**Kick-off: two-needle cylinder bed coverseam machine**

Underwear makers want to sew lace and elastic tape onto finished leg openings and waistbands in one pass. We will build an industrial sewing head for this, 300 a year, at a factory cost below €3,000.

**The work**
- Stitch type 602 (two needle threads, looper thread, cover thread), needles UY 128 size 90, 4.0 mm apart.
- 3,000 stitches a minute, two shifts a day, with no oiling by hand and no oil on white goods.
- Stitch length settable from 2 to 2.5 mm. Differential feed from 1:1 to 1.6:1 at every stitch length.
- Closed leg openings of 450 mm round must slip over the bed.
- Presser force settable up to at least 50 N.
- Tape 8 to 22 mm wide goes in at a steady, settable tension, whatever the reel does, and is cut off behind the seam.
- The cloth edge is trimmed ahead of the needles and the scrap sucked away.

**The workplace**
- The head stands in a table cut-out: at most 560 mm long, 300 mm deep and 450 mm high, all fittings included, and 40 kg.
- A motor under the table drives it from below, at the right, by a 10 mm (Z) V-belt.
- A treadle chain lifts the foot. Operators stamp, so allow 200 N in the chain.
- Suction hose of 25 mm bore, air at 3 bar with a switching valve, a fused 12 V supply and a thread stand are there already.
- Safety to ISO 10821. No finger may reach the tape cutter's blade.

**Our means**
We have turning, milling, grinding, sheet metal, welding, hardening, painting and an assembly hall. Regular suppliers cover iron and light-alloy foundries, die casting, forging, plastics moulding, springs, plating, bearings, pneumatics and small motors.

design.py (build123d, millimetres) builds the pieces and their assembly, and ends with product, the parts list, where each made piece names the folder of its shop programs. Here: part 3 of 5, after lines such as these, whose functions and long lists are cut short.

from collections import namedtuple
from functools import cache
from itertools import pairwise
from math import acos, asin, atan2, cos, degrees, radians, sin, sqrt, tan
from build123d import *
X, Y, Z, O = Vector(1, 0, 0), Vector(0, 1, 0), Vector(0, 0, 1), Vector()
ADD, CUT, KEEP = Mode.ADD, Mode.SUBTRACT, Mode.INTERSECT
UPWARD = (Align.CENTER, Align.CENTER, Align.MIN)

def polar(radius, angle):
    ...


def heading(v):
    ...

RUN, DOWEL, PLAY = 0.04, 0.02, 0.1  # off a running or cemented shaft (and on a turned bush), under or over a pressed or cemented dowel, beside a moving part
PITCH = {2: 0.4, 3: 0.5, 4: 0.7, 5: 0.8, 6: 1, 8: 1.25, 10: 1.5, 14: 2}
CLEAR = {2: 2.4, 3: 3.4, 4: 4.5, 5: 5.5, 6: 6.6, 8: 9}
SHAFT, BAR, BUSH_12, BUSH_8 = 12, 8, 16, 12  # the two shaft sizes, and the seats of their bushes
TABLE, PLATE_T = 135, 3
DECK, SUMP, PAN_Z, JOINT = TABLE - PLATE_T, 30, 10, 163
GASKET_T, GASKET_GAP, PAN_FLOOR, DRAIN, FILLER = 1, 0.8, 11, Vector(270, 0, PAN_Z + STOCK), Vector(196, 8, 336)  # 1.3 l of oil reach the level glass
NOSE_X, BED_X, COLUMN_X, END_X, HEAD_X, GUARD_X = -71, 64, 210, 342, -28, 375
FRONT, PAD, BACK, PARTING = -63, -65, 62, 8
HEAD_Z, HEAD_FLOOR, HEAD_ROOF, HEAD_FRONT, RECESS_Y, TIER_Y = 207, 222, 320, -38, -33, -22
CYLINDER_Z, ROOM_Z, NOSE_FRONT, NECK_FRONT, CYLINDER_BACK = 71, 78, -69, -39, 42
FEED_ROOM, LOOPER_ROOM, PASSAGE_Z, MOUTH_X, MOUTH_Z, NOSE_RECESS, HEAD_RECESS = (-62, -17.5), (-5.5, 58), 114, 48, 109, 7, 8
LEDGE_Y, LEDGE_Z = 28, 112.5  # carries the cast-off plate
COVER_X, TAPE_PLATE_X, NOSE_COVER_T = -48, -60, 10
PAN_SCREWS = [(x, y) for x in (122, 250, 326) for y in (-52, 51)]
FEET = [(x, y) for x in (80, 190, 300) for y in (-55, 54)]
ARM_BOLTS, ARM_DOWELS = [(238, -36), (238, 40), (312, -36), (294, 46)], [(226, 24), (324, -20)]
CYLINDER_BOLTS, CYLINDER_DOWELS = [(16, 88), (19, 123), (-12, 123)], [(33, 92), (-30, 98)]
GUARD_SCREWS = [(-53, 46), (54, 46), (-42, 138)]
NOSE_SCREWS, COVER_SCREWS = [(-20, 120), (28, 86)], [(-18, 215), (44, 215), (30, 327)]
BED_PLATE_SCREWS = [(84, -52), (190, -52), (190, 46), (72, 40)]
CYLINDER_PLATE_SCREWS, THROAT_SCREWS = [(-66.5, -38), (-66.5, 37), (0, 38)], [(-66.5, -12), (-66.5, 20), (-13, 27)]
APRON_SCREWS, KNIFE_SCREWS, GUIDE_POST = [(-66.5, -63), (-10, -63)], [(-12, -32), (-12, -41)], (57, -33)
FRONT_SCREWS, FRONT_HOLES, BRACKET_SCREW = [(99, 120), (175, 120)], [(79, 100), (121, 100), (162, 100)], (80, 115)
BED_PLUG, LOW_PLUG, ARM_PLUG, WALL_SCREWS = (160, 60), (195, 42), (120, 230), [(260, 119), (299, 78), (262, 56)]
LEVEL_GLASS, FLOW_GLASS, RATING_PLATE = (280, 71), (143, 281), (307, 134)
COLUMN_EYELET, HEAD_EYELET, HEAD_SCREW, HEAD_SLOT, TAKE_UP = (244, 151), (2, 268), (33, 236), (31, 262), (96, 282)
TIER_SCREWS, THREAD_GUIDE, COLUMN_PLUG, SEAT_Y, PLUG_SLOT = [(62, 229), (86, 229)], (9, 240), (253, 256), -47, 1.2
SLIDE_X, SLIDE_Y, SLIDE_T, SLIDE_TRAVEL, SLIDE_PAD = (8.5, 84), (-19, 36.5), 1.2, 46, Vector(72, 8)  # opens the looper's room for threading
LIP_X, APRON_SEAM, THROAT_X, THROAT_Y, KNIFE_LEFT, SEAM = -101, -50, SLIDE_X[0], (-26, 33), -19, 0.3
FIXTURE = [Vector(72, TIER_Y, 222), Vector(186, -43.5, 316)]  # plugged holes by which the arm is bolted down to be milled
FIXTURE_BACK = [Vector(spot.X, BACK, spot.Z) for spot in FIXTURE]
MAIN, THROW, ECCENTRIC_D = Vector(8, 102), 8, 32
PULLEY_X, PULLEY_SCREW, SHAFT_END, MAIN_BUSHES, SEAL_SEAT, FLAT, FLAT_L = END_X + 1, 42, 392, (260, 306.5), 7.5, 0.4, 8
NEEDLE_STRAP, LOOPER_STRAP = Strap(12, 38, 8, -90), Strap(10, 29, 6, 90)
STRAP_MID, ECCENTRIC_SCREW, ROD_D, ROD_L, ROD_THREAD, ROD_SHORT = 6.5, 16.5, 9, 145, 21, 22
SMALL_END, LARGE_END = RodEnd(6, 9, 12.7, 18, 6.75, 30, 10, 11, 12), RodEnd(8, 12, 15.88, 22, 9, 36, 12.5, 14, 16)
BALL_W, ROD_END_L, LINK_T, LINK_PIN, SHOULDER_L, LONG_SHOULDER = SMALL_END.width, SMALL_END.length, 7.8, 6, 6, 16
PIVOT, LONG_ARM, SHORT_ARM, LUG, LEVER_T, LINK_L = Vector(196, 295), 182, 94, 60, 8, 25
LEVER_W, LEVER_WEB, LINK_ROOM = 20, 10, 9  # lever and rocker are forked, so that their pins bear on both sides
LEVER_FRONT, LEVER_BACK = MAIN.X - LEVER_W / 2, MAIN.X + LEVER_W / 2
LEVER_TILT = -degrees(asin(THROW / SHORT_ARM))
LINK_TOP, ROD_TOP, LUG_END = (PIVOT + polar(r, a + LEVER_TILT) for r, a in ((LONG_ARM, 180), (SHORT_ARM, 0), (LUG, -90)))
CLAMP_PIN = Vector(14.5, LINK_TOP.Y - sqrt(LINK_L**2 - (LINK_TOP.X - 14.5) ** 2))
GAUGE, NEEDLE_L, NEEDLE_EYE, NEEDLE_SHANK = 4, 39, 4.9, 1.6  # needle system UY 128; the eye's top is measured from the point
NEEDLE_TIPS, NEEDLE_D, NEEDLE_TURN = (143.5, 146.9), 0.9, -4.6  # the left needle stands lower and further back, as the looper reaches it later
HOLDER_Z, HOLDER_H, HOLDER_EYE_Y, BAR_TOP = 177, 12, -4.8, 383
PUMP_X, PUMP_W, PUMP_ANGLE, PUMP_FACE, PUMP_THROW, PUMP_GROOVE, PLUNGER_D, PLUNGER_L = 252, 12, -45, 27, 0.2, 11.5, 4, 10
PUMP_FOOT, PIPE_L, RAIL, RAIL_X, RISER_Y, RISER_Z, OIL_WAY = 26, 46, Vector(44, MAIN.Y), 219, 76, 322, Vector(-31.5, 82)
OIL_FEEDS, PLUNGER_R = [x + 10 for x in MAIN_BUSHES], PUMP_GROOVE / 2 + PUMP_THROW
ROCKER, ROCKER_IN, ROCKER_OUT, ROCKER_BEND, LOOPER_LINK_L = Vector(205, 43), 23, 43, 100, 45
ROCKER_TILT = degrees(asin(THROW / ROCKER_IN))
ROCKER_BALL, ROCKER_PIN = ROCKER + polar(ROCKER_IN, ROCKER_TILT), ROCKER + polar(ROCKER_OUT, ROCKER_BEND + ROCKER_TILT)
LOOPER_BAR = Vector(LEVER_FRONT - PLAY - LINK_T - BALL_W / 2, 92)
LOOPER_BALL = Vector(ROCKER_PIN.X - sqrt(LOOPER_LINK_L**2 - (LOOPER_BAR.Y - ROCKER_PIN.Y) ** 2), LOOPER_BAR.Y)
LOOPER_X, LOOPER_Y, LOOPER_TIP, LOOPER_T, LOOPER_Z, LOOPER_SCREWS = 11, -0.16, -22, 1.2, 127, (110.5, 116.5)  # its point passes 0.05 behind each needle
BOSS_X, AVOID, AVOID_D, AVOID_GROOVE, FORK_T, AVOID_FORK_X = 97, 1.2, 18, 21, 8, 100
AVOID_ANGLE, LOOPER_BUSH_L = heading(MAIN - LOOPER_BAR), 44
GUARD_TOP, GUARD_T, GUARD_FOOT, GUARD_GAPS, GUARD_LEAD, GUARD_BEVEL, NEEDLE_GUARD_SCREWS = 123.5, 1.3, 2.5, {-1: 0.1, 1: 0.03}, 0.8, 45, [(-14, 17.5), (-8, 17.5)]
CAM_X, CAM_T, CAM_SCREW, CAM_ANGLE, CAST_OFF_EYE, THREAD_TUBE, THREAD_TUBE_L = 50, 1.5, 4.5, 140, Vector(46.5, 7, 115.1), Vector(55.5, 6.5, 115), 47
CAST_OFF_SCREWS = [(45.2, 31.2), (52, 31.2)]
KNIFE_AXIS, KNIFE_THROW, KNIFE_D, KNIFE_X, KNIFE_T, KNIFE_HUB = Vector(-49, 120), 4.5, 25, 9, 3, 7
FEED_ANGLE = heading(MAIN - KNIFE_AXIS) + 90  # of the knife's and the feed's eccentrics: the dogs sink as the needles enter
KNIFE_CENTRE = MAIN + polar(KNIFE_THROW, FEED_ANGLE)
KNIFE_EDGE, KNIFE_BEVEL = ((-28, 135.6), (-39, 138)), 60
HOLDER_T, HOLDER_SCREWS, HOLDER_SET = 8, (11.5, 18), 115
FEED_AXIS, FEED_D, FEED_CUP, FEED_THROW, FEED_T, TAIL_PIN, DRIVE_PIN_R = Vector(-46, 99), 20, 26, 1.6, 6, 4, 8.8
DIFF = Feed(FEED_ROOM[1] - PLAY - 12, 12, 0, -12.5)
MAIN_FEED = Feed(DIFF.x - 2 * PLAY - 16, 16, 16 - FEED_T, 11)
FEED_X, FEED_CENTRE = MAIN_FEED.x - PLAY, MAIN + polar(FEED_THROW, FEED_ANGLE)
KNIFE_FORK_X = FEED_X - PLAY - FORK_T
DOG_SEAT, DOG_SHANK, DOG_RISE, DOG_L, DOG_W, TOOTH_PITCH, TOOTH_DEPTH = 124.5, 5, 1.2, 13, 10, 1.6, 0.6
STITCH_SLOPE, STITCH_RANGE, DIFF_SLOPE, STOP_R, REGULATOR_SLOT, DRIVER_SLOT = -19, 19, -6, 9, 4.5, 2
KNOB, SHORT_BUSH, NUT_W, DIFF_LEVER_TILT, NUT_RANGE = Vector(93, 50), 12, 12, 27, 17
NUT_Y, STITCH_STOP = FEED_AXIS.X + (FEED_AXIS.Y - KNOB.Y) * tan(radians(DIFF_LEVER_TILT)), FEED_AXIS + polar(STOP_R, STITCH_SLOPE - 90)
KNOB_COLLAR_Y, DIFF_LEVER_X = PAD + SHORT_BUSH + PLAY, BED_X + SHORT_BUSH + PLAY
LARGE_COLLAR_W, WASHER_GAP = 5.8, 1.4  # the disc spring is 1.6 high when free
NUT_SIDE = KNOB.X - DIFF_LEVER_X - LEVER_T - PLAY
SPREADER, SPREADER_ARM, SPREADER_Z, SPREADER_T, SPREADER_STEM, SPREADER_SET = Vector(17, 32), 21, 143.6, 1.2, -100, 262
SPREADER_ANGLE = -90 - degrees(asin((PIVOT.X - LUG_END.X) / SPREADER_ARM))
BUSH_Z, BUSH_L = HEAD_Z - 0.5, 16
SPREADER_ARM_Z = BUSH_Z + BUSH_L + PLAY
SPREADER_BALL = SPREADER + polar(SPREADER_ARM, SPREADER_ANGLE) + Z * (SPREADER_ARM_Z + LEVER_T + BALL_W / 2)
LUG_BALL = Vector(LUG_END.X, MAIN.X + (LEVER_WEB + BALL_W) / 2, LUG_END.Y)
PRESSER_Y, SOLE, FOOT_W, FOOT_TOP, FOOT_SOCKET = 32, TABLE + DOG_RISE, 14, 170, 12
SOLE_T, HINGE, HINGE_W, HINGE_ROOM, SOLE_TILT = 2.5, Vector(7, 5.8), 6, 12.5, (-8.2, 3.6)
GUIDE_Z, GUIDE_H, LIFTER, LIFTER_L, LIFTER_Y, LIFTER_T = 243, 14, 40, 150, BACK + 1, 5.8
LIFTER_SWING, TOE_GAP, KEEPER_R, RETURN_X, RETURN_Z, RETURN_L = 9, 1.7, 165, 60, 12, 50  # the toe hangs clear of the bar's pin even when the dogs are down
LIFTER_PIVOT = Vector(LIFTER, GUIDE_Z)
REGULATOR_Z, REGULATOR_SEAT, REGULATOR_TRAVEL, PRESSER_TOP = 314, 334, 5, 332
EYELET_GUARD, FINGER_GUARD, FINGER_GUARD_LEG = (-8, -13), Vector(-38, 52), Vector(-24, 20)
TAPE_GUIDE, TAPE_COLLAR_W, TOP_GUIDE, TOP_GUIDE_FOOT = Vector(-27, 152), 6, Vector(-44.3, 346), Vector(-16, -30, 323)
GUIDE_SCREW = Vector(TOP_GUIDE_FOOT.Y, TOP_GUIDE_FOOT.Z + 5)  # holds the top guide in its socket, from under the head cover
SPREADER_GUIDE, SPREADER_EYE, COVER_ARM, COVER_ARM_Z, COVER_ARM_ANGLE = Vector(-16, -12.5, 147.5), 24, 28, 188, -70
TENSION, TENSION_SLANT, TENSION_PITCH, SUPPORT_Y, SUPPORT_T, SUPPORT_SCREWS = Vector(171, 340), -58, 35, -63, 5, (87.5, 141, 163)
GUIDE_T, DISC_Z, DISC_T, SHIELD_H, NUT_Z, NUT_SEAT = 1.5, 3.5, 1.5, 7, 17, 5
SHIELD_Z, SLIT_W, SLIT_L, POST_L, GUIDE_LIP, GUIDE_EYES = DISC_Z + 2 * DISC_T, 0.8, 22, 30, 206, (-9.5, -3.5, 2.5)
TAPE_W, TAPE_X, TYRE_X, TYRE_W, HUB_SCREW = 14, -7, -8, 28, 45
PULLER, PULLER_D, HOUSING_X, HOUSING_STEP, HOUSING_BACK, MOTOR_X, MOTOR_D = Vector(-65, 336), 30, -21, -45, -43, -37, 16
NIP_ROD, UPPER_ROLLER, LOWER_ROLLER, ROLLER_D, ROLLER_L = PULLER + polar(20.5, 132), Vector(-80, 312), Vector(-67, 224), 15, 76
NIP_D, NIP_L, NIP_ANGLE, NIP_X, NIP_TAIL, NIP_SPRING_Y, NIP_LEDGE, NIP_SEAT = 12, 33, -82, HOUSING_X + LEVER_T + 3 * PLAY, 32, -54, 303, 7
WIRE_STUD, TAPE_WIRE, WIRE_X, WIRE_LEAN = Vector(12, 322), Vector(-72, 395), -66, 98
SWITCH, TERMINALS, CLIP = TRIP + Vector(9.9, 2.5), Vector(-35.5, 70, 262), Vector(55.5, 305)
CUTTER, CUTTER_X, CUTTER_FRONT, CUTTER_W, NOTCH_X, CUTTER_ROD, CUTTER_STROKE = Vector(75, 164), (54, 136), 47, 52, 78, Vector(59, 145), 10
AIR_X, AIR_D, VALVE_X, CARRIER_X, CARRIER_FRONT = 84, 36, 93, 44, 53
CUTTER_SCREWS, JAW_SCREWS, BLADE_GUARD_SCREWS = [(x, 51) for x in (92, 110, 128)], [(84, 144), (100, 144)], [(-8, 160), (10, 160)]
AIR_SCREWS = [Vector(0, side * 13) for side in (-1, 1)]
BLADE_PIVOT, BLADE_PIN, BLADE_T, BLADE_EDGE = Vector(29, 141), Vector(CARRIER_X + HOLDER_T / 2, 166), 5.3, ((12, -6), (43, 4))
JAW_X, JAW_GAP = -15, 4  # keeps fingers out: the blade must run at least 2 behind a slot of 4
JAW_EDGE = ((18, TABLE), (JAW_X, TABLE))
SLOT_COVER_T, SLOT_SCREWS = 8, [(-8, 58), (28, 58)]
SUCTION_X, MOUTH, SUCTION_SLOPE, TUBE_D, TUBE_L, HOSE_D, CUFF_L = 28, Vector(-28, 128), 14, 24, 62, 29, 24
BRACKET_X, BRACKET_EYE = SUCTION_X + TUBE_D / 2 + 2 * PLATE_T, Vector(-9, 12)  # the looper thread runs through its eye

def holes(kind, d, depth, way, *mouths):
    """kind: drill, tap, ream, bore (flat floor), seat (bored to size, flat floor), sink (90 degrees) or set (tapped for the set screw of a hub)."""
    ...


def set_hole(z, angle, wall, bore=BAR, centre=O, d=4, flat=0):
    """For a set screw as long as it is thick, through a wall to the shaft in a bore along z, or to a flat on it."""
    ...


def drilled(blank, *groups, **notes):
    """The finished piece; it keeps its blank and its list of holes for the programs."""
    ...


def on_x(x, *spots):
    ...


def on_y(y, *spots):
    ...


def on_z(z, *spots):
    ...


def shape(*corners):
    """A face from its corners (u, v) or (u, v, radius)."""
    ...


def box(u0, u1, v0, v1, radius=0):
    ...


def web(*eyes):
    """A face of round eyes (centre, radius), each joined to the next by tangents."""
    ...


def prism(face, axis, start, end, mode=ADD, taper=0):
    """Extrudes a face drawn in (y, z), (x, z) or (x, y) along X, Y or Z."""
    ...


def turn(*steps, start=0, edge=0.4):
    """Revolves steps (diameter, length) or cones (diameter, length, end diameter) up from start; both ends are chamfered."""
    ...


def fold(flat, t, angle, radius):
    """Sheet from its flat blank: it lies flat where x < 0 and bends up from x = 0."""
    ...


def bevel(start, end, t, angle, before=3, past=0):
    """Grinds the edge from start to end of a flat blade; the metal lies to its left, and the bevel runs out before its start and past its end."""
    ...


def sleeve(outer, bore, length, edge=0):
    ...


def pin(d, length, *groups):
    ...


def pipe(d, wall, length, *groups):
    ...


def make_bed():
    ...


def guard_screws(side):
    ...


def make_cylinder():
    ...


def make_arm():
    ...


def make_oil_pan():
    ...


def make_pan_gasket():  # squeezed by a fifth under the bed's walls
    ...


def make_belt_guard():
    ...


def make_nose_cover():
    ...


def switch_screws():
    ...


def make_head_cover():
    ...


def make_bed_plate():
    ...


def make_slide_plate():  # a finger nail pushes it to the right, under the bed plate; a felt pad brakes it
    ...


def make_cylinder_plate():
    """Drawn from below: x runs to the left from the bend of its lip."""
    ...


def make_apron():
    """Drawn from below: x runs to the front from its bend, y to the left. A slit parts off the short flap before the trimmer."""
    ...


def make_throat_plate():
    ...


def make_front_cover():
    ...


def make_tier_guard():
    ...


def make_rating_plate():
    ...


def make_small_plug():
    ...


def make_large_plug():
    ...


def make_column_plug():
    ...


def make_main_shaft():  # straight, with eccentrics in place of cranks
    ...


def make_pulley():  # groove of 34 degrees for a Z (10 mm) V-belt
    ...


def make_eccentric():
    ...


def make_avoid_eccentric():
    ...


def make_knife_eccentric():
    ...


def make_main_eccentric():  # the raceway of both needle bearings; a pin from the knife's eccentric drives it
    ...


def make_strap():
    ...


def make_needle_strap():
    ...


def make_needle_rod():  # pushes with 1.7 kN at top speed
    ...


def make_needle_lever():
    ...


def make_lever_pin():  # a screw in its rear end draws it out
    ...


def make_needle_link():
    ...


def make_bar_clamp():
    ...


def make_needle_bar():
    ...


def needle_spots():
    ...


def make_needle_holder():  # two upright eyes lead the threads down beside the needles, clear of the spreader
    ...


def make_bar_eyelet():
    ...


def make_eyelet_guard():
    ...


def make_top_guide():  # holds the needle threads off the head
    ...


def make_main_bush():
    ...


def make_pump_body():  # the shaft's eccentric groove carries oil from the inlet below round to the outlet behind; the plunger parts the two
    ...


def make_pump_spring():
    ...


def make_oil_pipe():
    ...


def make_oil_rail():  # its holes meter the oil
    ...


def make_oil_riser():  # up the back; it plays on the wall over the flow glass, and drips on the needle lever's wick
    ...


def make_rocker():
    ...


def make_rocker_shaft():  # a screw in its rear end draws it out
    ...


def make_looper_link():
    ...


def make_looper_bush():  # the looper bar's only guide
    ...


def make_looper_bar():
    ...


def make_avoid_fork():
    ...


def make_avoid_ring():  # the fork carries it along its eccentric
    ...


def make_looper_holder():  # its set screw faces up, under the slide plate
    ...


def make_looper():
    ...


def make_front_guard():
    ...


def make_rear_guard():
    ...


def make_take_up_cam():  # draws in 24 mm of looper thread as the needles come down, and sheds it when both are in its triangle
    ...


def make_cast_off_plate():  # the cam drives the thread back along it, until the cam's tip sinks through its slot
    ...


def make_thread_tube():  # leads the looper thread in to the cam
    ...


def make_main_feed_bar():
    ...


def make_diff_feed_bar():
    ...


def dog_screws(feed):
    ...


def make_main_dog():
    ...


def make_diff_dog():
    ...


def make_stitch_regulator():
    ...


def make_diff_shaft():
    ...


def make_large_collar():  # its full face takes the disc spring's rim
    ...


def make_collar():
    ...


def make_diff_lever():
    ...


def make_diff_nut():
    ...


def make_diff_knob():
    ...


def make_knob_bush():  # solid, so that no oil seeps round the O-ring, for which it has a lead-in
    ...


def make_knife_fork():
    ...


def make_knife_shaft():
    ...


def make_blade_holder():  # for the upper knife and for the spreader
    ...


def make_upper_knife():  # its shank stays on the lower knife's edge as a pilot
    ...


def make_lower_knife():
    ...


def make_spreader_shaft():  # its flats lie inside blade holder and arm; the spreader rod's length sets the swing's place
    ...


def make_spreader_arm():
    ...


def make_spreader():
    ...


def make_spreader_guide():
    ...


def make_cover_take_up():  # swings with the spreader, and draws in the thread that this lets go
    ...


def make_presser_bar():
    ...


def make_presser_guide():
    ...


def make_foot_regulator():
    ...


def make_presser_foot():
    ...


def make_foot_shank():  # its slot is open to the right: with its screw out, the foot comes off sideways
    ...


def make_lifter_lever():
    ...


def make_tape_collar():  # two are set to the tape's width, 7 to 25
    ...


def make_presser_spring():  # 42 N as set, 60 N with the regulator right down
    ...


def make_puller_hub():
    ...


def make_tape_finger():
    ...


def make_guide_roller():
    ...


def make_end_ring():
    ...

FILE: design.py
def make_blade_carrier():
    with BuildPart() as carrier:
        prism(shape((CARRIER_FRONT, 138, 2), (65, 138, 3), (83, 160, 3), (83, 172, 3), (CARRIER_FRONT, 172, 2)), Z, 0, HOLDER_T)
    return drilled(carrier, holes("drill", CLEAR[6], HOLDER_T, -Z, CUTTER + Z * HOLDER_T), holes("ream", BAR, HOLDER_T, -Z, CUTTER_ROD + Z * HOLDER_T),
                   holes("ream", 4 - DOWEL, 7, X, (CARRIER_FRONT, BLADE_PIN.Y, HOLDER_T / 2)))


def make_cutter_rod():
    return pin(BAR - RUN, 84)


def make_cutter_jaw():  # the fixed blade, level with the cloth plate; its upper lip stands before the moving one
    lip = TABLE + JAW_GAP
    with BuildPart() as jaw:
        prism(shape((JAW_X, 127, 2), (BLADE_PIVOT.X + 7, 127, 2), (BLADE_PIVOT.X + 7, 138, 1), (105, 138, 2), (105, 150, 2), (44, 150, 4), (18, 166, 3), (JAW_X, 166, 3), (JAW_X, lip),
                    (24, lip, 1.9), (24, TABLE, 1.9), (JAW_X, TABLE)), Z, 0, PLATE_T)
        flat = jaw.faces().sort_by(Axis.Z)[0]
        bevel(*JAW_EDGE, PLATE_T, KNIFE_BEVEL)
    return drilled(jaw, holes("drill", CLEAR[3], PLATE_T, Z, *JAW_SCREWS), holes("drill", 4, PLATE_T, Z, BLADE_PIVOT), holes("drill", CLEAR[4], PLATE_T, Z, *BLADE_GUARD_SCREWS), flat=flat)


def make_cutter_blade():  # shears against the jaw like scissors; x runs to the left from its pivot
    (heel, tip), reach = map(Vector, BLADE_EDGE), Vector(BLADE_PIVOT.X - BLADE_PIN.X, BLADE_PIN.Y - BLADE_PIVOT.Y)
    with BuildPart() as blade:
        prism(shape(tuple(heel - (tip - heel) / 9)[:2], tuple(tip)[:2], (tip.X, 11, 3), (-3, 11), (-3, -6)) + web((O, 7), (reach, 5.2)), Z, 0, BLADE_T)
        prism(web((reach * 0.84, 2.1), (reach * 1.01, 2.1)), Z, 0, BLADE_T, CUT)
        flat = blade.faces().sort_by(Axis.Z)[0]
        bevel(*BLADE_EDGE, BLADE_T, KNIFE_BEVEL, before=5, past=3)
    return drilled(blade, holes("ream", 5 + RUN, BLADE_T, Z, O), flat=flat)


def make_slot_cover():  # closes the blade's slot in the cloth plate from below
    left, right = JAW_X - 1, BLADE_PIVOT.X + 8
    with BuildPart() as cover:
        prism(box(left - 4, right + 4, CYLINDER_BACK + SEAM, 63, 2), Z, 0, SLOT_COVER_T)
        prism(box(left, right, 30, CUTTER_FRONT + BLADE_T + 0.5, 3), Z, 2.5, SLOT_COVER_T, CUT)
    return drilled(cover, holes("tap", 3, SLOT_COVER_T, -Z, *on_z(SLOT_COVER_T, *SLOT_SCREWS)))


def make_blade_guard():  # stands behind the moving blade; its return closes the left end, past the blade's tip
    end, low = JAW_X - PLAY, TABLE + JAW_GAP
    left = end - PLATE_T
    with BuildPart() as guard:
        prism(shape((left, low, 1), (22, low, 1), (22, 166, 3), (left, 166, 1)), Z, 0, PLATE_T)
        prism(shape((left, low, 1), (end, low), (end, 166), (left, 166, 1)), Z, 0, 6 + 2 * PLATE_T)
    return drilled(guard, holes("tap", 4, PLATE_T, Z, *BLADE_GUARD_SCREWS))


def make_suction_tube():
    return pipe(TUBE_D, 1, TUBE_L)


def make_suction_bracket():
    with BuildPart() as bracket:
        flat = shape((-41, -7, 3), (14, -7, 5), (23, -5, 5), (42, -5, 2), (42, 7, 3), (-3, 7, 1), (-3, 17, 4), (-15, 17, 4), (-15, 7, 2), (-41, 7, 3))
        notes = fold(flat - web(((BRACKET_X - BRACKET_SCREW[0], 0), CLEAR[5] / 2)) - web((BRACKET_EYE, 1.5)), PLATE_T, 90, PLATE_T)
    return drilled(bracket, **notes)


def make_hose_cuff():
    with BuildPart() as cuff:
        turn((42, CUFF_L), edge=1.5)
    return drilled(cuff, holes("bore", HOSE_D, CUFF_L / 2, -Z, Z * CUFF_L), holes("drill", TUBE_D + 0.5, CUFF_L, -Z, Z * CUFF_L), set_hole(CUFF_L / 4, -90, 9, TUBE_D + RUN))


# Bought parts
def screw(d, length, head, height, crown, cross=False):
    with BuildPart() as piece:
        turn((d - 0.8 * PITCH[d], 0.4 * PITCH[d], d), (d, length - 0.4 * PITCH[d]), (head, height - crown), (head, crown, head - 2 * crown), start=-length, edge=0)
        with BuildSketch(Plane.XY.offset(height)):
            if cross:
                Rectangle(0.9 * d, 0.2 * d)
                Rectangle(0.2 * d, 0.9 * d)
            else:
                RegularPolygon(0.36 * d, 6)
        extrude(amount=-height / 2, mode=CUT)
    return piece.part


def cap_screw(d, length):
    return screw(d, length, {3: 5.5, 4: 7, 5: 8.5, 6: 10, 8: 13}[d], d, d / 20)


def pan_screw(d, length):
    return screw(d, length, *{2: (4, 1.6, 0.8), 3: (5.6, 2.4, 1.2), 4: (8, 3.1, 1.6), 5: (9.5, 3.7, 1.9)}[d], cross=True)


def button_screw(d, length):
    return screw(d, length, 5.7 if d == 3 else 1.75 * d, 0.55 * d, 0.4 * d)


def sunk_screw(d, length):
    with BuildPart() as piece:
        turn((d, length - 0.62 * d), (d, 0.62 * d, 2.24 * d), start=-length, edge=0)
        with BuildSketch():
            RegularPolygon(0.36 * d, 6)
        extrude(amount=-0.44 * d, mode=CUT)
    return piece.part


def stud(d, length):
    """A set screw or threaded rod, hanging from z = 0."""
    with BuildPart() as piece:
        turn((d, length), start=-length, edge=0.5 * PITCH[d])
    return piece.part


def dowel(d, length):
    with BuildPart() as piece:
        turn((d, length), edge=d / 10)
    return piece.part


def nut(d, flats, height):
    with BuildPart() as piece:
        with BuildSketch():
            RegularPolygon(flats / 2, 6, major_radius=False)
            Circle(d / 2, mode=CUT)
        extrude(amount=height)
    return piece.part


def shoulder_screw(*steps):
    """Thread, neck, shoulder and head; the shoulder stands on z = 0."""
    with BuildPart() as piece:
        turn(*steps, start=-steps[0][1] - steps[1][1])
    return piece.part


def make_rod_end(end):
    with BuildPart() as body:
        prism(web((O, end.eye / 2)), Y, -end.ring / 2, end.ring / 2)
        turn((end.foot, 5), (end.neck, end.length - end.ball / 2 - 11), (end.neck, 5, end.ring), start=-end.length, edge=0)
        with Locations(Z * -end.length):
            Cylinder(end.d / 2, end.thread, align=UPWARD, mode=CUT)
        Sphere(end.ball / 2 + 0.03, mode=CUT)
    return body.part


def make_rod_end_ball(end):
    with BuildPart() as ball:
        Sphere(end.ball / 2, rotation=(90, 0, 0))
        Box(end.eye, end.width, end.eye, mode=KEEP)
        Cylinder(end.d / 2, end.width, rotation=(90, 0, 0), mode=CUT)
    return ball.part


def make_bearing_cup(width):
    with BuildPart() as cup:
        turn((FEED_CUP, width), edge=0)
        fillet(cup.edges().filter_by(GeomType.CIRCLE), 0.8)
        prism(web((O, FEED_CUP / 2 - 1)), Z, 1, width - 1, CUT)
        prism(web((O, FEED_D / 2 + 0.4)), Z, 0, width, CUT)
    return cup.part


def make_bearing_needles(width):
    with BuildPart() as needles:
        prism(web((O, FEED_D / 2 + 1.5)) - web((O, FEED_D / 2 + 0.6)), Z, 1.1, width - 1.1)
        for k in range(26):
            prism(web((polar(FEED_D / 2 + 1, k * 360 / 26), 0.99)), Z, 1.7, width - 1.7)
    return needles.part


def make_disc_spring():
    with BuildPart() as spring:
        revolve(Plane.XZ * shape((6.1, 0), (12.5, WASHER_GAP - 0.7), (12.4, WASHER_GAP), (6.1, 0.7)), Axis.Z)
    return spring.part


def make_strainer():
    with BuildPart() as cup:
        turn((12, 16), start=-10, edge=1)
        prism(web((O, 3.03)), Z, -7, 6, CUT)
    return cup.part


def make_needle():
    with BuildPart() as needle:
        turn((0.1, 2.5, NEEDLE_D), (NEEDLE_D, 23), (NEEDLE_D, 1.5, NEEDLE_SHANK), (NEEDLE_SHANK, NEEDLE_L - 27), edge=0)
        prism(box(-0.18, 0.18, NEEDLE_EYE - 1, NEEDLE_EYE, 0.15), Y, -1, 1, CUT)
    return needle.part


def make_sight_glass(height):
    with BuildPart() as glass:
        turn((BUSH_12 - RUN, 7), (20, height), start=-7, edge=0)
        fillet(glass.edges().sort_by(Axis.Z)[-1], height - 0.5)
    return glass.part


def make_shaft_seal():
    with BuildPart() as seal:
        revolve(Plane.XZ * shape((5.9, 5), (7.5, 0), (11, 0), (11, 7), (9.6, 7), (9.6, 2), (8.2, 2), (8.2, 6.6), (7.4, 6.6)), Axis.Z)
    return seal.part


def make_isolator():
    with BuildPart() as foot:
        turn((17, PAN_Z, 20), edge=0)
        Cylinder(2.15, PAN_Z, align=UPWARD, mode=CUT)
        Cylinder(4.5, PAN_Z - 2.8, align=UPWARD, mode=CUT)
    return foot.part


def make_gear_motor():
    with BuildPart() as motor:
        turn((15.5, 15), (MOTOR_D - RUN, 9), start=-24, edge=0)
        for u in (-5, 5):
            prism(box(u - 0.2, u + 0.2, -0.9, 0.9), Z, -24, -26)
        with Locations(Z * -4):
            Cylinder(1.52, 4, align=UPWARD, mode=CUT)
    return motor.part


def make_motor_shaft():
    with BuildPart() as shaft:
        turn((3, 14), start=-4, edge=0.2)
        prism(box(-2, 2, 1, 2), Z, 1, 10, CUT)
    return shaft.part


def make_switch():
    with BuildPart() as switch:
        prism(box(-7.3, 2.9, -9.9, 9.9, 0.4), Z, 0, 6.4)
        for v in (-8, 0.8, 8):
            prism(box(2.9, 9.3, v - 0.25, v + 0.25), Z, 1.6, 4.8)
        for spot in switch_screws():
            prism(web((spot - SWITCH, 1.175)), Z, 0, 6.4, CUT)
        prism(web(((-2.5, 3.2), 1.05)), X, -7.3, -5, CUT)
    return switch.part


def make_switch_plunger():
    with BuildPart() as plunger:
        prism(web(((-2.5, 3.2), 1)), X, -8.9, -6.1)
    return plunger.part


def make_terminal_strip():
    with BuildPart() as strip:
        prism(box(-7.5, 7.5, -8.25, 8.25) - web((O, 1.35)), Z, 0, 6.4)
        with GridLocations(8, 8.4, 2, 2):
            Cylinder(3, 13, align=UPWARD)
    return strip.part


def make_cable_clip():
    with BuildPart() as clip:
        prism(web(((-9.5, 2.7), 2.7)) + box(-9.5, 5, 0, 2.4) - web(((-9.5, 2.7), 1.5)), Y, -5, 5)
        prism(web((O, 2.2)), Z, 0, 2.4, CUT)
    return clip.part


def make_tape():
    tyre, tyre_r, slack_r = PULLER - polar(0.45, NIP_ANGLE), PULLER_D / 2 + 0.15, NIP_D / 2 + 2  # the nip presses it into the tyre
    wraps = [(TAPE_WIRE + Vector(14, 2.8), 0), (TAPE_WIRE, 2.78), (NIP_ROD, -3.26), (tyre, tyre_r), (tyre + polar(tyre_r + slack_r + 0.02, NIP_ANGLE), -slack_r),
             (UPPER_ROLLER, ROLLER_D / 2 + 0.28), (LOWER_ROLLER, ROLLER_D / 2 + 0.28), (TAPE_GUIDE, -2.28), (TAPE_GUIDE + Vector(2.5, -5), 0)]
    ways = [heading(b - a) - degrees(acos((ra - rb) / (b - a).length)) for (a, ra), (b, rb) in pairwise(wraps)]
    with BuildPart() as tape:
        with BuildSketch(Plane.YZ):
            with BuildLine():
                for side in (-0.25, 0.25):
                    runs = [Line(a + polar(ra + side, way), b + polar(rb + side, way)) for ((a, ra), (b, rb)), way in zip(pairwise(wraps), ways)]
                    for run, after in pairwise(runs):
                        TangentArc(run @ 1, after @ 0, tangent=run % 1)
                for (end, _), way in ((wraps[0], ways[0]), (wraps[-1], ways[-1])):
                    Line(end - polar(0.25, way), end + polar(0.25, way))
            make_face()
        extrude(amount=TAPE_W)
    return tape.part


def make_air_cylinder():
    with BuildPart() as barrel:
        turn((AIR_D, 68), edge=1.5)
        Cylinder(5.02, 60, align=UPWARD, mode=CUT)
    return drilled(barrel, holes("tap", 5, 6, X, (-AIR_D / 2, 0, VALVE_X - AIR_X)), holes("tap", 5, 6, -X, (AIR_D / 2, 0, 60)), holes("tap", 4, 9, Z, *AIR_SCREWS))


def make_piston_rod():
    with BuildPart() as rod:
        turn((10, AIR_X + 60 - CARRIER_X - HOLDER_T))
    return drilled(rod, holes("tap", 6, 12, Z, O))


def make_flow_valve():
    with BuildPart() as valve:
        turn((5, 4), (10, 14), (18, 14), start=-4)
        prism(web(((0, 21), 6)), X, -13, 13)
        prism(web(((0, 21), 7)), X, 13, 20)
        prism(web(((3, 21), 4)), Y, 0, -16)
    return valve.part


def make_hose():
    with BuildPart() as hose:
        with BuildLine() as route:
            start = Line(O, Z * 16)
            bend = ThreePointArc(*[Z * 16 + Vector(0, 42 * (1 - cos(a)), 42 * sin(a)) for a in (0, 0.5, radians(90 - SUCTION_SLOPE))])
            Line(bend @ 1, bend @ 1 + (bend % 1) * 42)
        path = route.wire()
        with BuildSketch():
            Circle(HOSE_D / 2 - 0.05)
            Circle(HOSE_D / 2 - 2, mode=CUT)
        sweep(path=path)
        with Locations(*[Plane(path @ (s / path.length), z_dir=path % (s / path.length)) for s in range(20, 112, 9)]):
            Torus(HOSE_D / 2 - 0.2, 1.4)
    return hose.part


# Places
FLIP = Rot(180, 0, 0)


def along_x(x, spot=O, angle=0):
    return Pos(*on_x(x, spot)) * Plane.YZ.location * Rot(0, 0, angle)


def to_front(y, spot=O, angle=0):
    return Pos(*on_y(y, spot)) * Plane.XZ.location * Rot(0, 0, angle)


def upright(z, spot=O, angle=0):
    return Pos(*on_z(z, spot)) * Rot(0, 0, angle)


def facing(way, part, *spots):
    return [Plane(spot, z_dir=way).location * part for spot in spots]


def set_screw_hole(hub):
    return next(hole for hole in hub.holes if hole.kind == "set")


def set_screw_seat(hub):
    """The top of the set screw whose tip bears on the hub's shaft."""
    hole = set_screw_hole(hub)
    return hub.location * Plane(hole.mouth + hole.way * (hole.depth - 1.25 * hole.d + RUN / 2), z_dir=-hole.way).location


if __name__ == "__main__":
    needle_centre, looper_centre, avoid_centre = MAIN - Y * THROW, MAIN + Y * THROW, MAIN - polar(AVOID, AVOID_ANGLE)
    rod_way, knife_angle = (SPREADER_BALL - LUG_BALL).normalized(), heading(KNIFE_CENTRE - KNIFE_AXIS)
    rod_top, rocker_ball = on_y(MAIN.X, ROD_TOP, ROCKER_BALL)
    looper_ball, nut_at = Vector(LOOPER_BALL.X, LOOPER_BAR.X, LOOPER_BALL.Y), Vector(KNOB.X, NUT_Y, KNOB.Y)
    spreader_rod = Plane(LUG_BALL, rod_way.cross(Y), -rod_way).location
    rod_length = (SPREADER_BALL - LUG_BALL).length
    rod_ends = [Pos(rocker_ball) * FLIP, Pos(looper_ball) * Rot(0, 90, 0), spreader_rod, Plane(SPREADER_BALL, Z.cross(rod_way), rod_way).location]
    balls = [*rod_ends[:2], Pos(LUG_BALL), Pos(SPREADER_BALL) * Rot(90, 0, 0)]
    plunger_way, pump_axis, needles = on_x(0, polar(1, PUMP_ANGLE))[0], on_x(PUMP_X, MAIN)[0], Rot(0, 0, NEEDLE_TURN)

    pipe_end, lifter_spring = pump_axis - Z * (PUMP_FOOT - 10 + PIPE_L), on_y(LIFTER_Y + SHOULDER_L / 2, LIFTER_PIVOT + Vector(RETURN_X, RETURN_Z))[0]
    nip_spring = Vector(HOUSING_X + PLAY + LEVER_T / 2, NIP_SPRING_Y, NIP_LEDGE - NIP_SEAT)
    eyelets = [to_front(FRONT, COLUMN_EYELET, 188) * Pos(8, 0), to_front(HEAD_FRONT, HEAD_EYELET, 180) * Pos(8, 0)]

    head_guide, cover_arm = to_front(HEAD_FRONT, (THREAD_GUIDE[0], GUIDE_LIP), -90), upright(COVER_ARM_Z, SPREADER, COVER_ARM_ANGLE)
    support = to_front(SUPPORT_Y, TENSION, TENSION_SLANT)
    posts = [support * Pos(k * TENSION_PITCH, 0, SUPPORT_T) for k in range(4)]
    spreader = upright(SPREADER_Z, SPREADER, SPREADER_STEM)
    suction = Plane(*on_x(SUCTION_X, MOUTH), X, on_x(0, polar(1, 180 + SUCTION_SLOPE))[0]).location
    motor, switch, wire_stud = along_x(MOTOR_X, PULLER, -90), along_x(COVER_X - 6.4, SWITCH), along_x(TAPE_PLATE_X, WIRE_STUD, WIRE_LEAN) * FLIP
    bracket = Plane((BRACKET_X, PAD - PLATE_T, BRACKET_SCREW[1]), -X, Y).location
    terminals, clip = Plane(TERMINALS, X, Y).location, Plane(*on_x(COVER_X, CLIP), Y, -X).location
    bush_20, bush_12, bush_16, bush_8 = sleeve(16, 12, 20, 0.4), sleeve(16, 12, SHORT_BUSH, 0.4), sleeve(12, 8, BUSH_L, 0.4), sleeve(12, 8, 8, 0.4)
    throw, ring, holder, finger, tape_ring = make_eccentric(), make_collar(), make_blade_holder(), make_tape_finger(), make_tape_collar()
    large_ring, guide_roller, end_ring, valve = make_large_collar(), make_guide_roller(), make_end_ring(), make_flow_valve()
    grub, ball_screw, thin_nut, tail_pin, short_pin = stud(4, 4), button_screw(6, 16), nut(6, 10, 3), dowel(TAIL_PIN, 10), dowel(3, 12)
    pivot_screw, long_pivot = shoulder_screw((4, 6), (3, 2), (5 - RUN, SHOULDER_L), (9, 4)), shoulder_screw((6, 8.4), (4.6, 2.6), (8 - RUN, LONG_SHOULDER), (13, 5.5))
    sunk_3, pan_3, pan_5, small_plug, large_plug = sunk_screw(3, 8), pan_screw(3, 8), pan_screw(5, 8), make_small_plug(), make_large_plug()
    hubs = {  # the pieces that a set screw holds on their shafts
        "Pulley-1": along_x(PULLEY_X, MAIN, 90) * make_pulley(),
        "Eccentric-1": along_x(ROD_TOP.X - STRAP_MID, needle_centre, -90) * throw,
        "Eccentric-2": along_x(ROCKER_BALL.X - STRAP_MID, looper_centre, 90) * throw,
        "Avoid eccentric-1": along_x(BOSS_X + PLAY, avoid_centre, AVOID_ANGLE + 180) * make_avoid_eccentric(),
        "Knife eccentric-1": along_x(KNIFE_FORK_X - KNIFE_HUB, KNIFE_CENTRE, FEED_ANGLE) * make_knife_eccentric(),
        "Take-up cam-1": along_x(CAM_X, MAIN, CAM_ANGLE) * make_take_up_cam(),
        "Needle lever-1": to_front(LEVER_BACK, PIVOT, LEVER_TILT) * make_needle_lever(),
        "Bar clamp-1": upright(CLAMP_PIN.Y) * make_bar_clamp(),
        "Rocker-1": to_front(LEVER_BACK, ROCKER, ROCKER_TILT) * make_rocker(),
        "Avoid fork-1": along_x(AVOID_FORK_X, LOOPER_BAR, AVOID_ANGLE) * make_avoid_fork(),
        "Looper holder-1": along_x(LOOPER_X, LOOPER_BAR) * make_looper_holder(),
        "Large collar-1": along_x(FEED_ROOM[0] + WASHER_GAP, FEED_AXIS, 60) * large_ring,
        "Large collar-2": along_x(FEED_ROOM[1] - PLAY - LARGE_COLLAR_W, FEED_AXIS, 60) * large_ring,
        "Diff lever-1": along_x(DIFF_LEVER_X, FEED_AXIS, DIFF_LEVER_TILT - 90) * make_diff_lever(),
        "Collar-1": to_front(KNOB_COLLAR_Y + 8, KNOB, -90) * ring,
        "Knife fork-1": along_x(KNIFE_FORK_X, KNIFE_AXIS, knife_angle) * make_knife_fork(),
        "Collar-2": along_x(FEED_ROOM[1] - 8.6, KNIFE_AXIS, 90) * ring,
        "Blade holder-1": along_x(KNIFE_X - HOLDER_T, KNIFE_AXIS) * holder,
        "Spreader arm-1": upright(SPREADER_ARM_Z, SPREADER, SPREADER_ANGLE) * make_spreader_arm(),
        "Collar-3": upright(BUSH_Z - PLAY - 8, SPREADER) * ring,
        "Blade holder-2": spreader * Pos(0, 0, SPREADER_T) * holder,
        "Presser guide-1": Pos(0, PRESSER_Y, GUIDE_Z) * make_presser_guide(),
        "Cover take-up-1": cover_arm * make_cover_take_up(),
        "Tape collar-1": along_x(TAPE_X - 0.5 - TAPE_COLLAR_W, TAPE_GUIDE, 170) * tape_ring,
        "Tape collar-2": along_x(TAPE_X + TAPE_W + 0.5, TAPE_GUIDE, 170) * tape_ring,
        "Puller hub-1": along_x(HOUSING_X + PLAY, PULLER) * make_puller_hub(),
        "Collar-4": along_x(81, PULLER, 180) * ring,
        "Collar-5": to_front(NUT_Y + NUT_RANGE + NUT_W / 2 + 8, KNOB, -90) * ring,
        "Tape finger-1": along_x(TAPE_X - 1.5 - LEVER_T, NIP_ROD, 55) * finger,
        "Tape finger-2": along_x(TAPE_X + TAPE_W + 1.5, NIP_ROD, 55) * finger,
        "Hose cuff-1": suction * Pos(0, 0, TUBE_L - CUFF_L / 2) * make_hose_cuff(),
    }
    screwed = {name: [hub for hub in hubs if set_screw_hole(hubs[hub]).d == d] for name, d in (("Set screw", 4), ("Drive screw", 6))}
    assembly = Compound(children=[
        Location() * make_bed(),  # Bed-1
        Location() * make_cylinder(),  # Cylinder-1
        Location() * make_arm(),  # Arm-1
        Location() * make_oil_pan(),  # Oil pan-1
        Pos(0, 0, SUMP - GASKET_GAP) * make_pan_gasket(),  # Pan gasket-1
        Location() * make_belt_guard(),  # Belt guard-1
        Pos(NOSE_X, 0, 0) * make_nose_cover(),  # Nose cover-1
        Pos(COVER_X, 0, 0) * make_head_cover(),  # Head cover-1
        Pos(0, 0, DECK) * make_bed_plate(),  # Bed plate-1
        Pos(0, 0, DECK) * make_slide_plate(),  # Slide plate-1
        upright(DECK - 2.2, SLIDE_PAD) * Cylinder(5, 3, align=UPWARD),  # Felt pad-1
        Pos(LIP_X, 0, TABLE) * Rot(0, 180, 0) * make_cylinder_plate(),  # Cylinder plate-1
        Pos(0, 0, DECK - SLOT_COVER_T) * make_slot_cover(),  # Slot cover-1
        Plane((0, NOSE_FRONT, TABLE), -Y, -Z).location * make_apron(),  # Apron-1
        Pos(0, 0, DECK) * make_throat_plate(),  # Throat plate-1
        to_front(FRONT) * make_front_cover(),  # Front cover-1
        to_front(TIER_Y) * make_tier_guard(),  # Tier guard-1
        to_front(FRONT, RATING_PLATE) * make_rating_plate(),  # Rating plate-1
        to_front(PAD, LOW_PLUG) * small_plug,  # Bed plug-1
        to_front(TIER_Y, ARM_PLUG) * small_plug,  # Small plug-1
        *facing(Y, small_plug, *on_y(BACK, ROCKER)),  # Small plug
        to_front(SEAT_Y, COLUMN_PLUG) * make_column_plug(),  # Column plug-1
        *facing(-Y, large_plug, *on_y(PAD, BED_PLUG)), # Large plug
        *facing(Y, large_plug, *on_y(BACK, PIVOT)),  # Large plug
        to_front(FRONT + 2, LEVEL_GLASS) * make_sight_glass(4),  # Sight glass-1
        to_front(RECESS_Y, FLOW_GLASS) * make_sight_glass(9),  # Flow glass-1
        *facing(Z, make_isolator(), *on_z(0, *FEET)),  # Isolator
        *facing(-Z, pan_screw(4, 12), *on_z(PAN_Z - 2.8, *FEET)),  # Isolator screw
        *facing(-Z, cap_screw(5, 20), *on_z(PAN_Z + 7, *PAN_SCREWS)),  # Pan screw
        *facing(-Z, sleeve(12, 8.2, 1), DRAIN),  # Drain seal
        *facing(-Z, button_screw(8, 10), DRAIN - Z),  # Drain screw
        Pos(FILLER) * stud(10, 10),  # Filler screw-1
        *facing(-Z, cap_screw(8, 25), *on_z(JOINT - 10, *ARM_BOLTS)),  # Arm bolt
        *facing(Z, dowel(8, 16), *on_z(JOINT - 8, *ARM_DOWELS)),  # Arm dowel
        *facing(-X, cap_screw(6, 16), *on_x(LOOPER_ROOM[1], *CYLINDER_BOLTS)),  # Cylinder bolt
        *facing(X, dowel(8, 16), *on_x(BED_X - 8, *CYLINDER_DOWELS)),  # Cylinder dowel
        *facing(X, cap_screw(5, 30), *on_x(GUARD_X - 11, *GUARD_SCREWS)),  # Guard screw
        *facing(-X, cap_screw(4, 12), *on_x(NOSE_X - NOSE_COVER_T + 4.5, *NOSE_SCREWS)),  # Nose screw
        *facing(-X, cap_screw(5, 20), *on_x(COVER_X + 6, *COVER_SCREWS)),  # Cover screw
        *facing(Z, sunk_3, *on_z(TABLE, *BED_PLATE_SCREWS, *CYLINDER_PLATE_SCREWS, *THROAT_SCREWS, *APRON_SCREWS, *KNIFE_SCREWS, *SLOT_SCREWS)),  # Plate screw
        *facing(-Y, pan_5, *on_y(PAD, *FRONT_SCREWS), *on_y(FRONT - GUIDE_T, COLUMN_EYELET), *on_y(HEAD_FRONT - GUIDE_T, HEAD_EYELET, THREAD_GUIDE), *on_y(HEAD_FRONT - 3, HEAD_SCREW), *on_y(SEAT_Y - 2.5, TAKE_UP)),  # Front screw
        *facing(-Y, pan_screw(4, 8), *on_y(TIER_Y - 2, *TIER_SCREWS)),  # Tier screw
        *facing(-Y, stud(6, 6), *on_y(FRONT, *WALL_SCREWS)),  # Wall screw
        *facing(-Y, stud(8, 6), *FIXTURE),  # Screw plug
        *facing(Y, stud(8, 6), *FIXTURE_BACK),  # Screw plug
        *facing(X, bush_20, *on_x(BOSS_X - 20, MAIN)),  # Long bush
        *facing(Y, bush_20, *on_y(LEVER_FRONT - PLAY - 20, PIVOT), *on_y(LEVER_BACK + PLAY, PIVOT)),  # Long bush
        *[along_x(x, MAIN) * piece for piece in [make_main_bush()] for x in MAIN_BUSHES],  # Main bush
        *facing(X, bush_12, *on_x(FEED_ROOM[1], MAIN), *on_x(FEED_ROOM[0] - SHORT_BUSH, MAIN), *on_x(BED_X, FEED_AXIS)),  # Short bush
        along_x(BOSS_X - LOOPER_BUSH_L, LOOPER_BAR) * make_looper_bush(),  # Looper bush-1
        *facing(X, bush_16, *on_x(-BUSH_L, KNIFE_AXIS)),  # Bar bush
        *facing(Y, bush_16, *on_y(LEVER_FRONT - PLAY - BUSH_L, ROCKER), *on_y(LEVER_BACK + PLAY, ROCKER)),  # Bar bush
        *facing(Z, bush_16, *on_z(BUSH_Z, O, (0, PRESSER_Y), SPREADER), Z * HEAD_ROOF),  # Bar bush
        *facing(X, bush_8, *on_x(FEED_ROOM[0] - 8, KNIFE_AXIS), *on_x(HOUSING_X - 8, PULLER)),  # Small bush
        to_front(PAD + SHORT_BUSH, KNOB) * make_knob_bush(),  # Knob bush-1
        *facing(-X, make_shaft_seal(), *on_x(END_X, MAIN)),  # Shaft seal
        *facing(X, make_shaft_seal(), *on_x(BED_X, MAIN)),  # Shaft seal
        *facing(Y, Torus(3.5, 1), *on_y(PAD - PLAY + 6.5, KNOB)),  # O-ring

        along_x(PUMP_X - PUMP_W / 2, MAIN) * make_pump_body(),  # Pump body-1
        *facing(plunger_way, dowel(PLUNGER_D, PLUNGER_L), pump_axis + plunger_way * PLUNGER_R),  # Pump plunger
        *facing(plunger_way, make_pump_spring(), pump_axis + plunger_way * (PLUNGER_R + PLUNGER_L)),  # Pump spring
        *facing(plunger_way, stud(5, 5), pump_axis + plunger_way * PUMP_FACE),  # Pump plug
        Pos(pipe_end) * make_oil_pipe(),  # Oil pipe-1
        Pos(pipe_end) * make_strainer(),  # Strainer-1
        along_x(RAIL_X, RAIL) * make_oil_rail(),  # Oil rail-1
        *facing(X, stud(6, 6), *on_x(RAIL_X + 6, RAIL), *on_x(END_X, RAIL)),  # Rail plug

        *facing(Y, stud(6, 6), (OIL_FEEDS[1], BACK, RAIL.Y)),  # Rail plug
        Location() * make_oil_riser(),  # Oil riser-1

        along_x(NOSE_X - 2, MAIN, 90) * make_main_shaft(),  # Main shaft-1
        hubs["Pulley-1"],  # Pulley-1
        hubs["Eccentric-1"],  # Eccentric-1
        hubs["Eccentric-2"],  # Eccentric-2
        along_x(ROD_TOP.X - NEEDLE_STRAP.t / 2, needle_centre, 90) * make_needle_strap(),  # Needle strap-1
        along_x(ROCKER_BALL.X - LOOPER_STRAP.t / 2, looper_centre, -90) * make_strap(),  # Strap-1

        Pos(rod_top - Z * (ROD_L + ROD_SHORT)) * make_needle_rod(),  # Needle rod-1
        Pos(rod_top) * make_rod_end(LARGE_END),  # Large rod end-1
        Pos(rod_top) * make_rod_end_ball(LARGE_END),  # Large rod end ball-1
        *facing(Z, nut(8, 13, 4), *on_x(ROD_TOP.X, needle_centre + Y * NEEDLE_STRAP.neck), rod_top - Z * (LARGE_END.length + 4)),  # Rod nut
        *facing(Y, dowel(LARGE_END.d, LEVER_W), *on_y(LEVER_FRONT, ROD_TOP)),  # Rod pin
        Pos(rocker_ball + Z * 40) * stud(6, 20),  # Looper rod-1
        spreader_rod * Pos(0, 0, 70 - rod_length / 2) * stud(6, 140),  # Spreader rod-1
        *[place * body for body in [make_rod_end(SMALL_END)] for place in rod_ends],  # Rod end
        *[place * ball for ball in [make_rod_end_ball(SMALL_END)] for place in balls],  # Rod end ball
        *facing(-Y, ball_screw, looper_ball - Y * BALL_W / 2),  # Ball screw
        *facing(Y, ball_screw, LUG_BALL + Y * BALL_W / 2),  # Ball screw
        *facing(Z, ball_screw, SPREADER_BALL + Z * BALL_W / 2),  # Ball screw
        *[spreader_rod * Pos(0, 0, z) * thin_nut for z in (-ROD_END_L - 3, ROD_END_L - rod_length)],  # Lock nut
        hubs["Needle lever-1"],  # Needle lever-1
        Plane(*on_y(MAIN.X - 30, PIVOT), Z, Y).location * make_lever_pin(),  # Lever pin-1
        to_front(MAIN.X + LINK_T / 2, LINK_TOP, heading(CLAMP_PIN - LINK_TOP)) * make_needle_link(),  # Needle link-1
        *facing(Y, dowel(LINK_PIN, LEVER_W), *on_y(LEVER_FRONT, LINK_TOP, CLAMP_PIN, ROCKER_BALL)),  # Link pin
        hubs["Bar clamp-1"],  # Bar clamp-1
        upright(HOLDER_Z + HOLDER_H) * make_needle_bar(),  # Needle bar-1
        upright(HOLDER_Z) * needles * make_needle_holder(),  # Needle holder-1
        *[needles * Pos(spot) * needle for needle in [make_needle()] for spot in needle_spots()],  # Needle
        *[needles * copy for side in (-1, 1) for copy in facing(X * side, stud(2, 3), (side * ((GAUGE + NEEDLE_SHANK) / 2 + 3), 0, HOLDER_Z + 3))],  # Needle screw
        upright(BAR_TOP) * make_bar_eyelet(),  # Bar eyelet-1
        upright(BAR_TOP + GUIDE_T) * pan_screw(4, 8),  # Eyelet screw-1
        upright(327, EYELET_GUARD) * make_eyelet_guard(),  # Eyelet guard-1
        Location() * make_top_guide(),  # Top guide-1
        *facing(-X, stud(3, 10), *on_x(TOP_GUIDE_FOOT.X - 11.5, GUIDE_SCREW)),  # Guide screw

        hubs["Rocker-1"],  # Rocker-1
        *facing(Y, make_rocker_shaft(), *on_y(LEVER_FRONT - BUSH_L, ROCKER)),  # Rocker shaft
        *facing(-Y, long_pivot, *on_y(LEVER_FRONT - LINK_T - 2 * PLAY + LONG_SHOULDER, ROCKER_PIN)),  # Shoulder screw
        to_front(LEVER_FRONT - PLAY, ROCKER_PIN, heading(LOOPER_BALL - ROCKER_PIN)) * make_looper_link(),  # Looper link-1
        along_x(LOOPER_X - 5, LOOPER_BAR) * make_looper_bar(),  # Looper bar-1
        hubs["Avoid eccentric-1"],  # Avoid eccentric-1
        along_x(AVOID_FORK_X, avoid_centre) * make_avoid_ring(),  # Avoid ring-1
        hubs["Avoid fork-1"],  # Avoid fork-1
        hubs["Looper holder-1"],  # Looper holder-1
        to_front(LOOPER_Y + LOOPER_T / 2) * make_looper(),  # Looper-1
        *facing(Y, pan_3, *[(LOOPER_X, LOOPER_Y + LOOPER_T / 2, z) for z in LOOPER_SCREWS]),  # Looper screw
        Pos(0, 0, PASSAGE_Z) * make_front_guard(),  # Front guard-1
        Pos(0, 0, PASSAGE_Z) * make_rear_guard(),  # Rear guard-1
        *facing(Z, button_screw(3, 8), *on_z(PASSAGE_Z + GUARD_FOOT, *guard_screws(-1), *guard_screws(1))),  # Needle guard screw
        hubs["Take-up cam-1"],  # Take-up cam-1
        Pos(0, 0, LEDGE_Z) * make_cast_off_plate(),  # Cast-off plate-1
        *facing(Z, button_screw(3, 6), *on_z(LEDGE_Z + GUIDE_T, *CAST_OFF_SCREWS)),  # Cast-off screw
        *facing(-Y, make_thread_tube(), THREAD_TUBE),  # Thread tube

        along_x(FEED_X, FEED_CENTRE, FEED_ANGLE) * make_main_eccentric(),  # Main eccentric-1
        along_x(FEED_X - 6, MAIN + polar(DRIVE_PIN_R, FEED_ANGLE)) * short_pin,  # Eccentric pin-1
        along_x(MAIN_FEED.x, FEED_CENTRE) * make_bearing_cup(MAIN_FEED.width),  # Main bearing-1
        along_x(MAIN_FEED.x, FEED_CENTRE) * make_bearing_needles(MAIN_FEED.width),  # Main bearing needles-1
        along_x(DIFF.x, FEED_CENTRE) * make_bearing_cup(DIFF.width),  # Diff bearing-1
        along_x(DIFF.x, FEED_CENTRE) * make_bearing_needles(DIFF.width),  # Diff bearing needles-1
        along_x(MAIN_FEED.x) * make_main_feed_bar(),  # Main feed bar-1
        along_x(DIFF.x) * make_diff_feed_bar(),  # Diff feed bar-1
        *facing(X, tail_pin, *on_x(MAIN_FEED.x + MAIN_FEED.tail - 4, FEED_AXIS), *on_x(DIFF.x, FEED_AXIS), nut_at - X * (NUT_SIDE + 6)),  # Tail pin
        Pos(0, MAIN_FEED.dog_y, DOG_SEAT) * make_main_dog(),  # Main dog-1
        Pos(0, DIFF.dog_y, DOG_SEAT) * make_diff_dog(),  # Diff dog-1
        *facing(Z, button_screw(3, 10), *[spot + Vector(0, feed.dog_y, DOG_SEAT) for feed in (MAIN_FEED, DIFF) for spot in dog_screws(feed)]),  # Dog screw
        along_x(NOSE_X, FEED_AXIS, STITCH_SLOPE) * make_stitch_regulator(),  # Stitch regulator-1
        along_x(FEED_ROOM[0], FEED_AXIS) * make_disc_spring(),  # Friction washer-1
        along_x(NOSE_X - 4, STITCH_STOP) * short_pin,  # Stop pin-1
        *[hubs[f"Large collar-{k}"] for k in (1, 2)],  # Large collar
        along_x(DIFF_LEVER_X + LEVER_T, FEED_AXIS, DIFF_SLOPE) * FLIP * make_diff_shaft(),  # Diff shaft-1
        hubs["Diff lever-1"],  # Diff lever-1
        to_front(NUT_Y, KNOB) * make_diff_nut(),  # Diff nut-1
        *facing(Y, make_diff_knob(), *on_y(PAD - PLAY, KNOB)),  # Diff knob
        *[hubs[f"Collar-{k}"] for k in range(1, 6)],  # Collar

        hubs["Knife eccentric-1"],  # Knife eccentric-1
        hubs["Knife fork-1"],  # Knife fork-1
        along_x(NOSE_X + 1, KNIFE_AXIS, HOLDER_SET) * make_knife_shaft(),  # Knife shaft-1
        along_x(FEED_ROOM[1] - 0.55, KNIFE_AXIS) * sleeve(16, 8.4, 0.5),  # Knife spring-1
        *[hubs[f"Blade holder-{k}"] for k in (1, 2)],  # Blade holder
        along_x(KNIFE_X) * make_upper_knife(),  # Upper knife-1
        Pos(0, 0, DECK) * make_lower_knife(),  # Lower knife-1
        *facing(X, pan_3, *on_x(KNIFE_X + KNIFE_T, *[KNIFE_AXIS + X * x for x in HOLDER_SCREWS])),  # Knife screw

        upright(SPREADER_Z + 2, SPREADER, SPREADER_STEM + HOLDER_SET) * make_spreader_shaft(),  # Spreader shaft-1
        hubs["Spreader arm-1"],  # Spreader arm-1
        spreader * make_spreader(),  # Spreader-1
        *[spreader * Pos(x, 0, 0) * FLIP * pan_3 for x in HOLDER_SCREWS],  # Spreader screw
        Pos(SPREADER_GUIDE) * make_spreader_guide(),  # Spreader guide-1
        hubs["Cover take-up-1"],  # Cover take-up-1
        Pos(0, PRESSER_Y, FOOT_TOP - FOOT_SOCKET) * make_presser_bar(),  # Presser bar-1
        hubs["Presser guide-1"],  # Presser guide-1
        *facing(Y, dowel(6, 30), (0, PRESSER_Y + 8, GUIDE_Z)),  # Lift pin
        Pos(0, PRESSER_Y, GUIDE_Z + GUIDE_H / 2) * make_presser_spring(),  # Presser spring-1
        Pos(0, PRESSER_Y, REGULATOR_Z) * make_foot_regulator(),  # Foot regulator-1
        Pos(0, 0, SOLE) * make_foot_shank(),  # Foot shank-1
        *facing(-X, cap_screw(4, 10), (-FOOT_W / 2, PRESSER_Y, FOOT_TOP - FOOT_SOCKET / 2)),  # Foot screw
        along_x(-6, HINGE + Y * SOLE) * short_pin,  # Hinge pin-1
        Pos(0, 0, SOLE) * make_presser_foot(),  # Presser foot-1
        to_front(LIFTER_Y + PLAY + LIFTER_T, LIFTER_PIVOT) * make_lifter_lever(),  # Lifter lever-1

        *facing(Y, long_pivot, *on_y(LIFTER_Y + SHOULDER_L - LONG_SHOULDER, LIFTER_PIVOT)),  # Shoulder screw
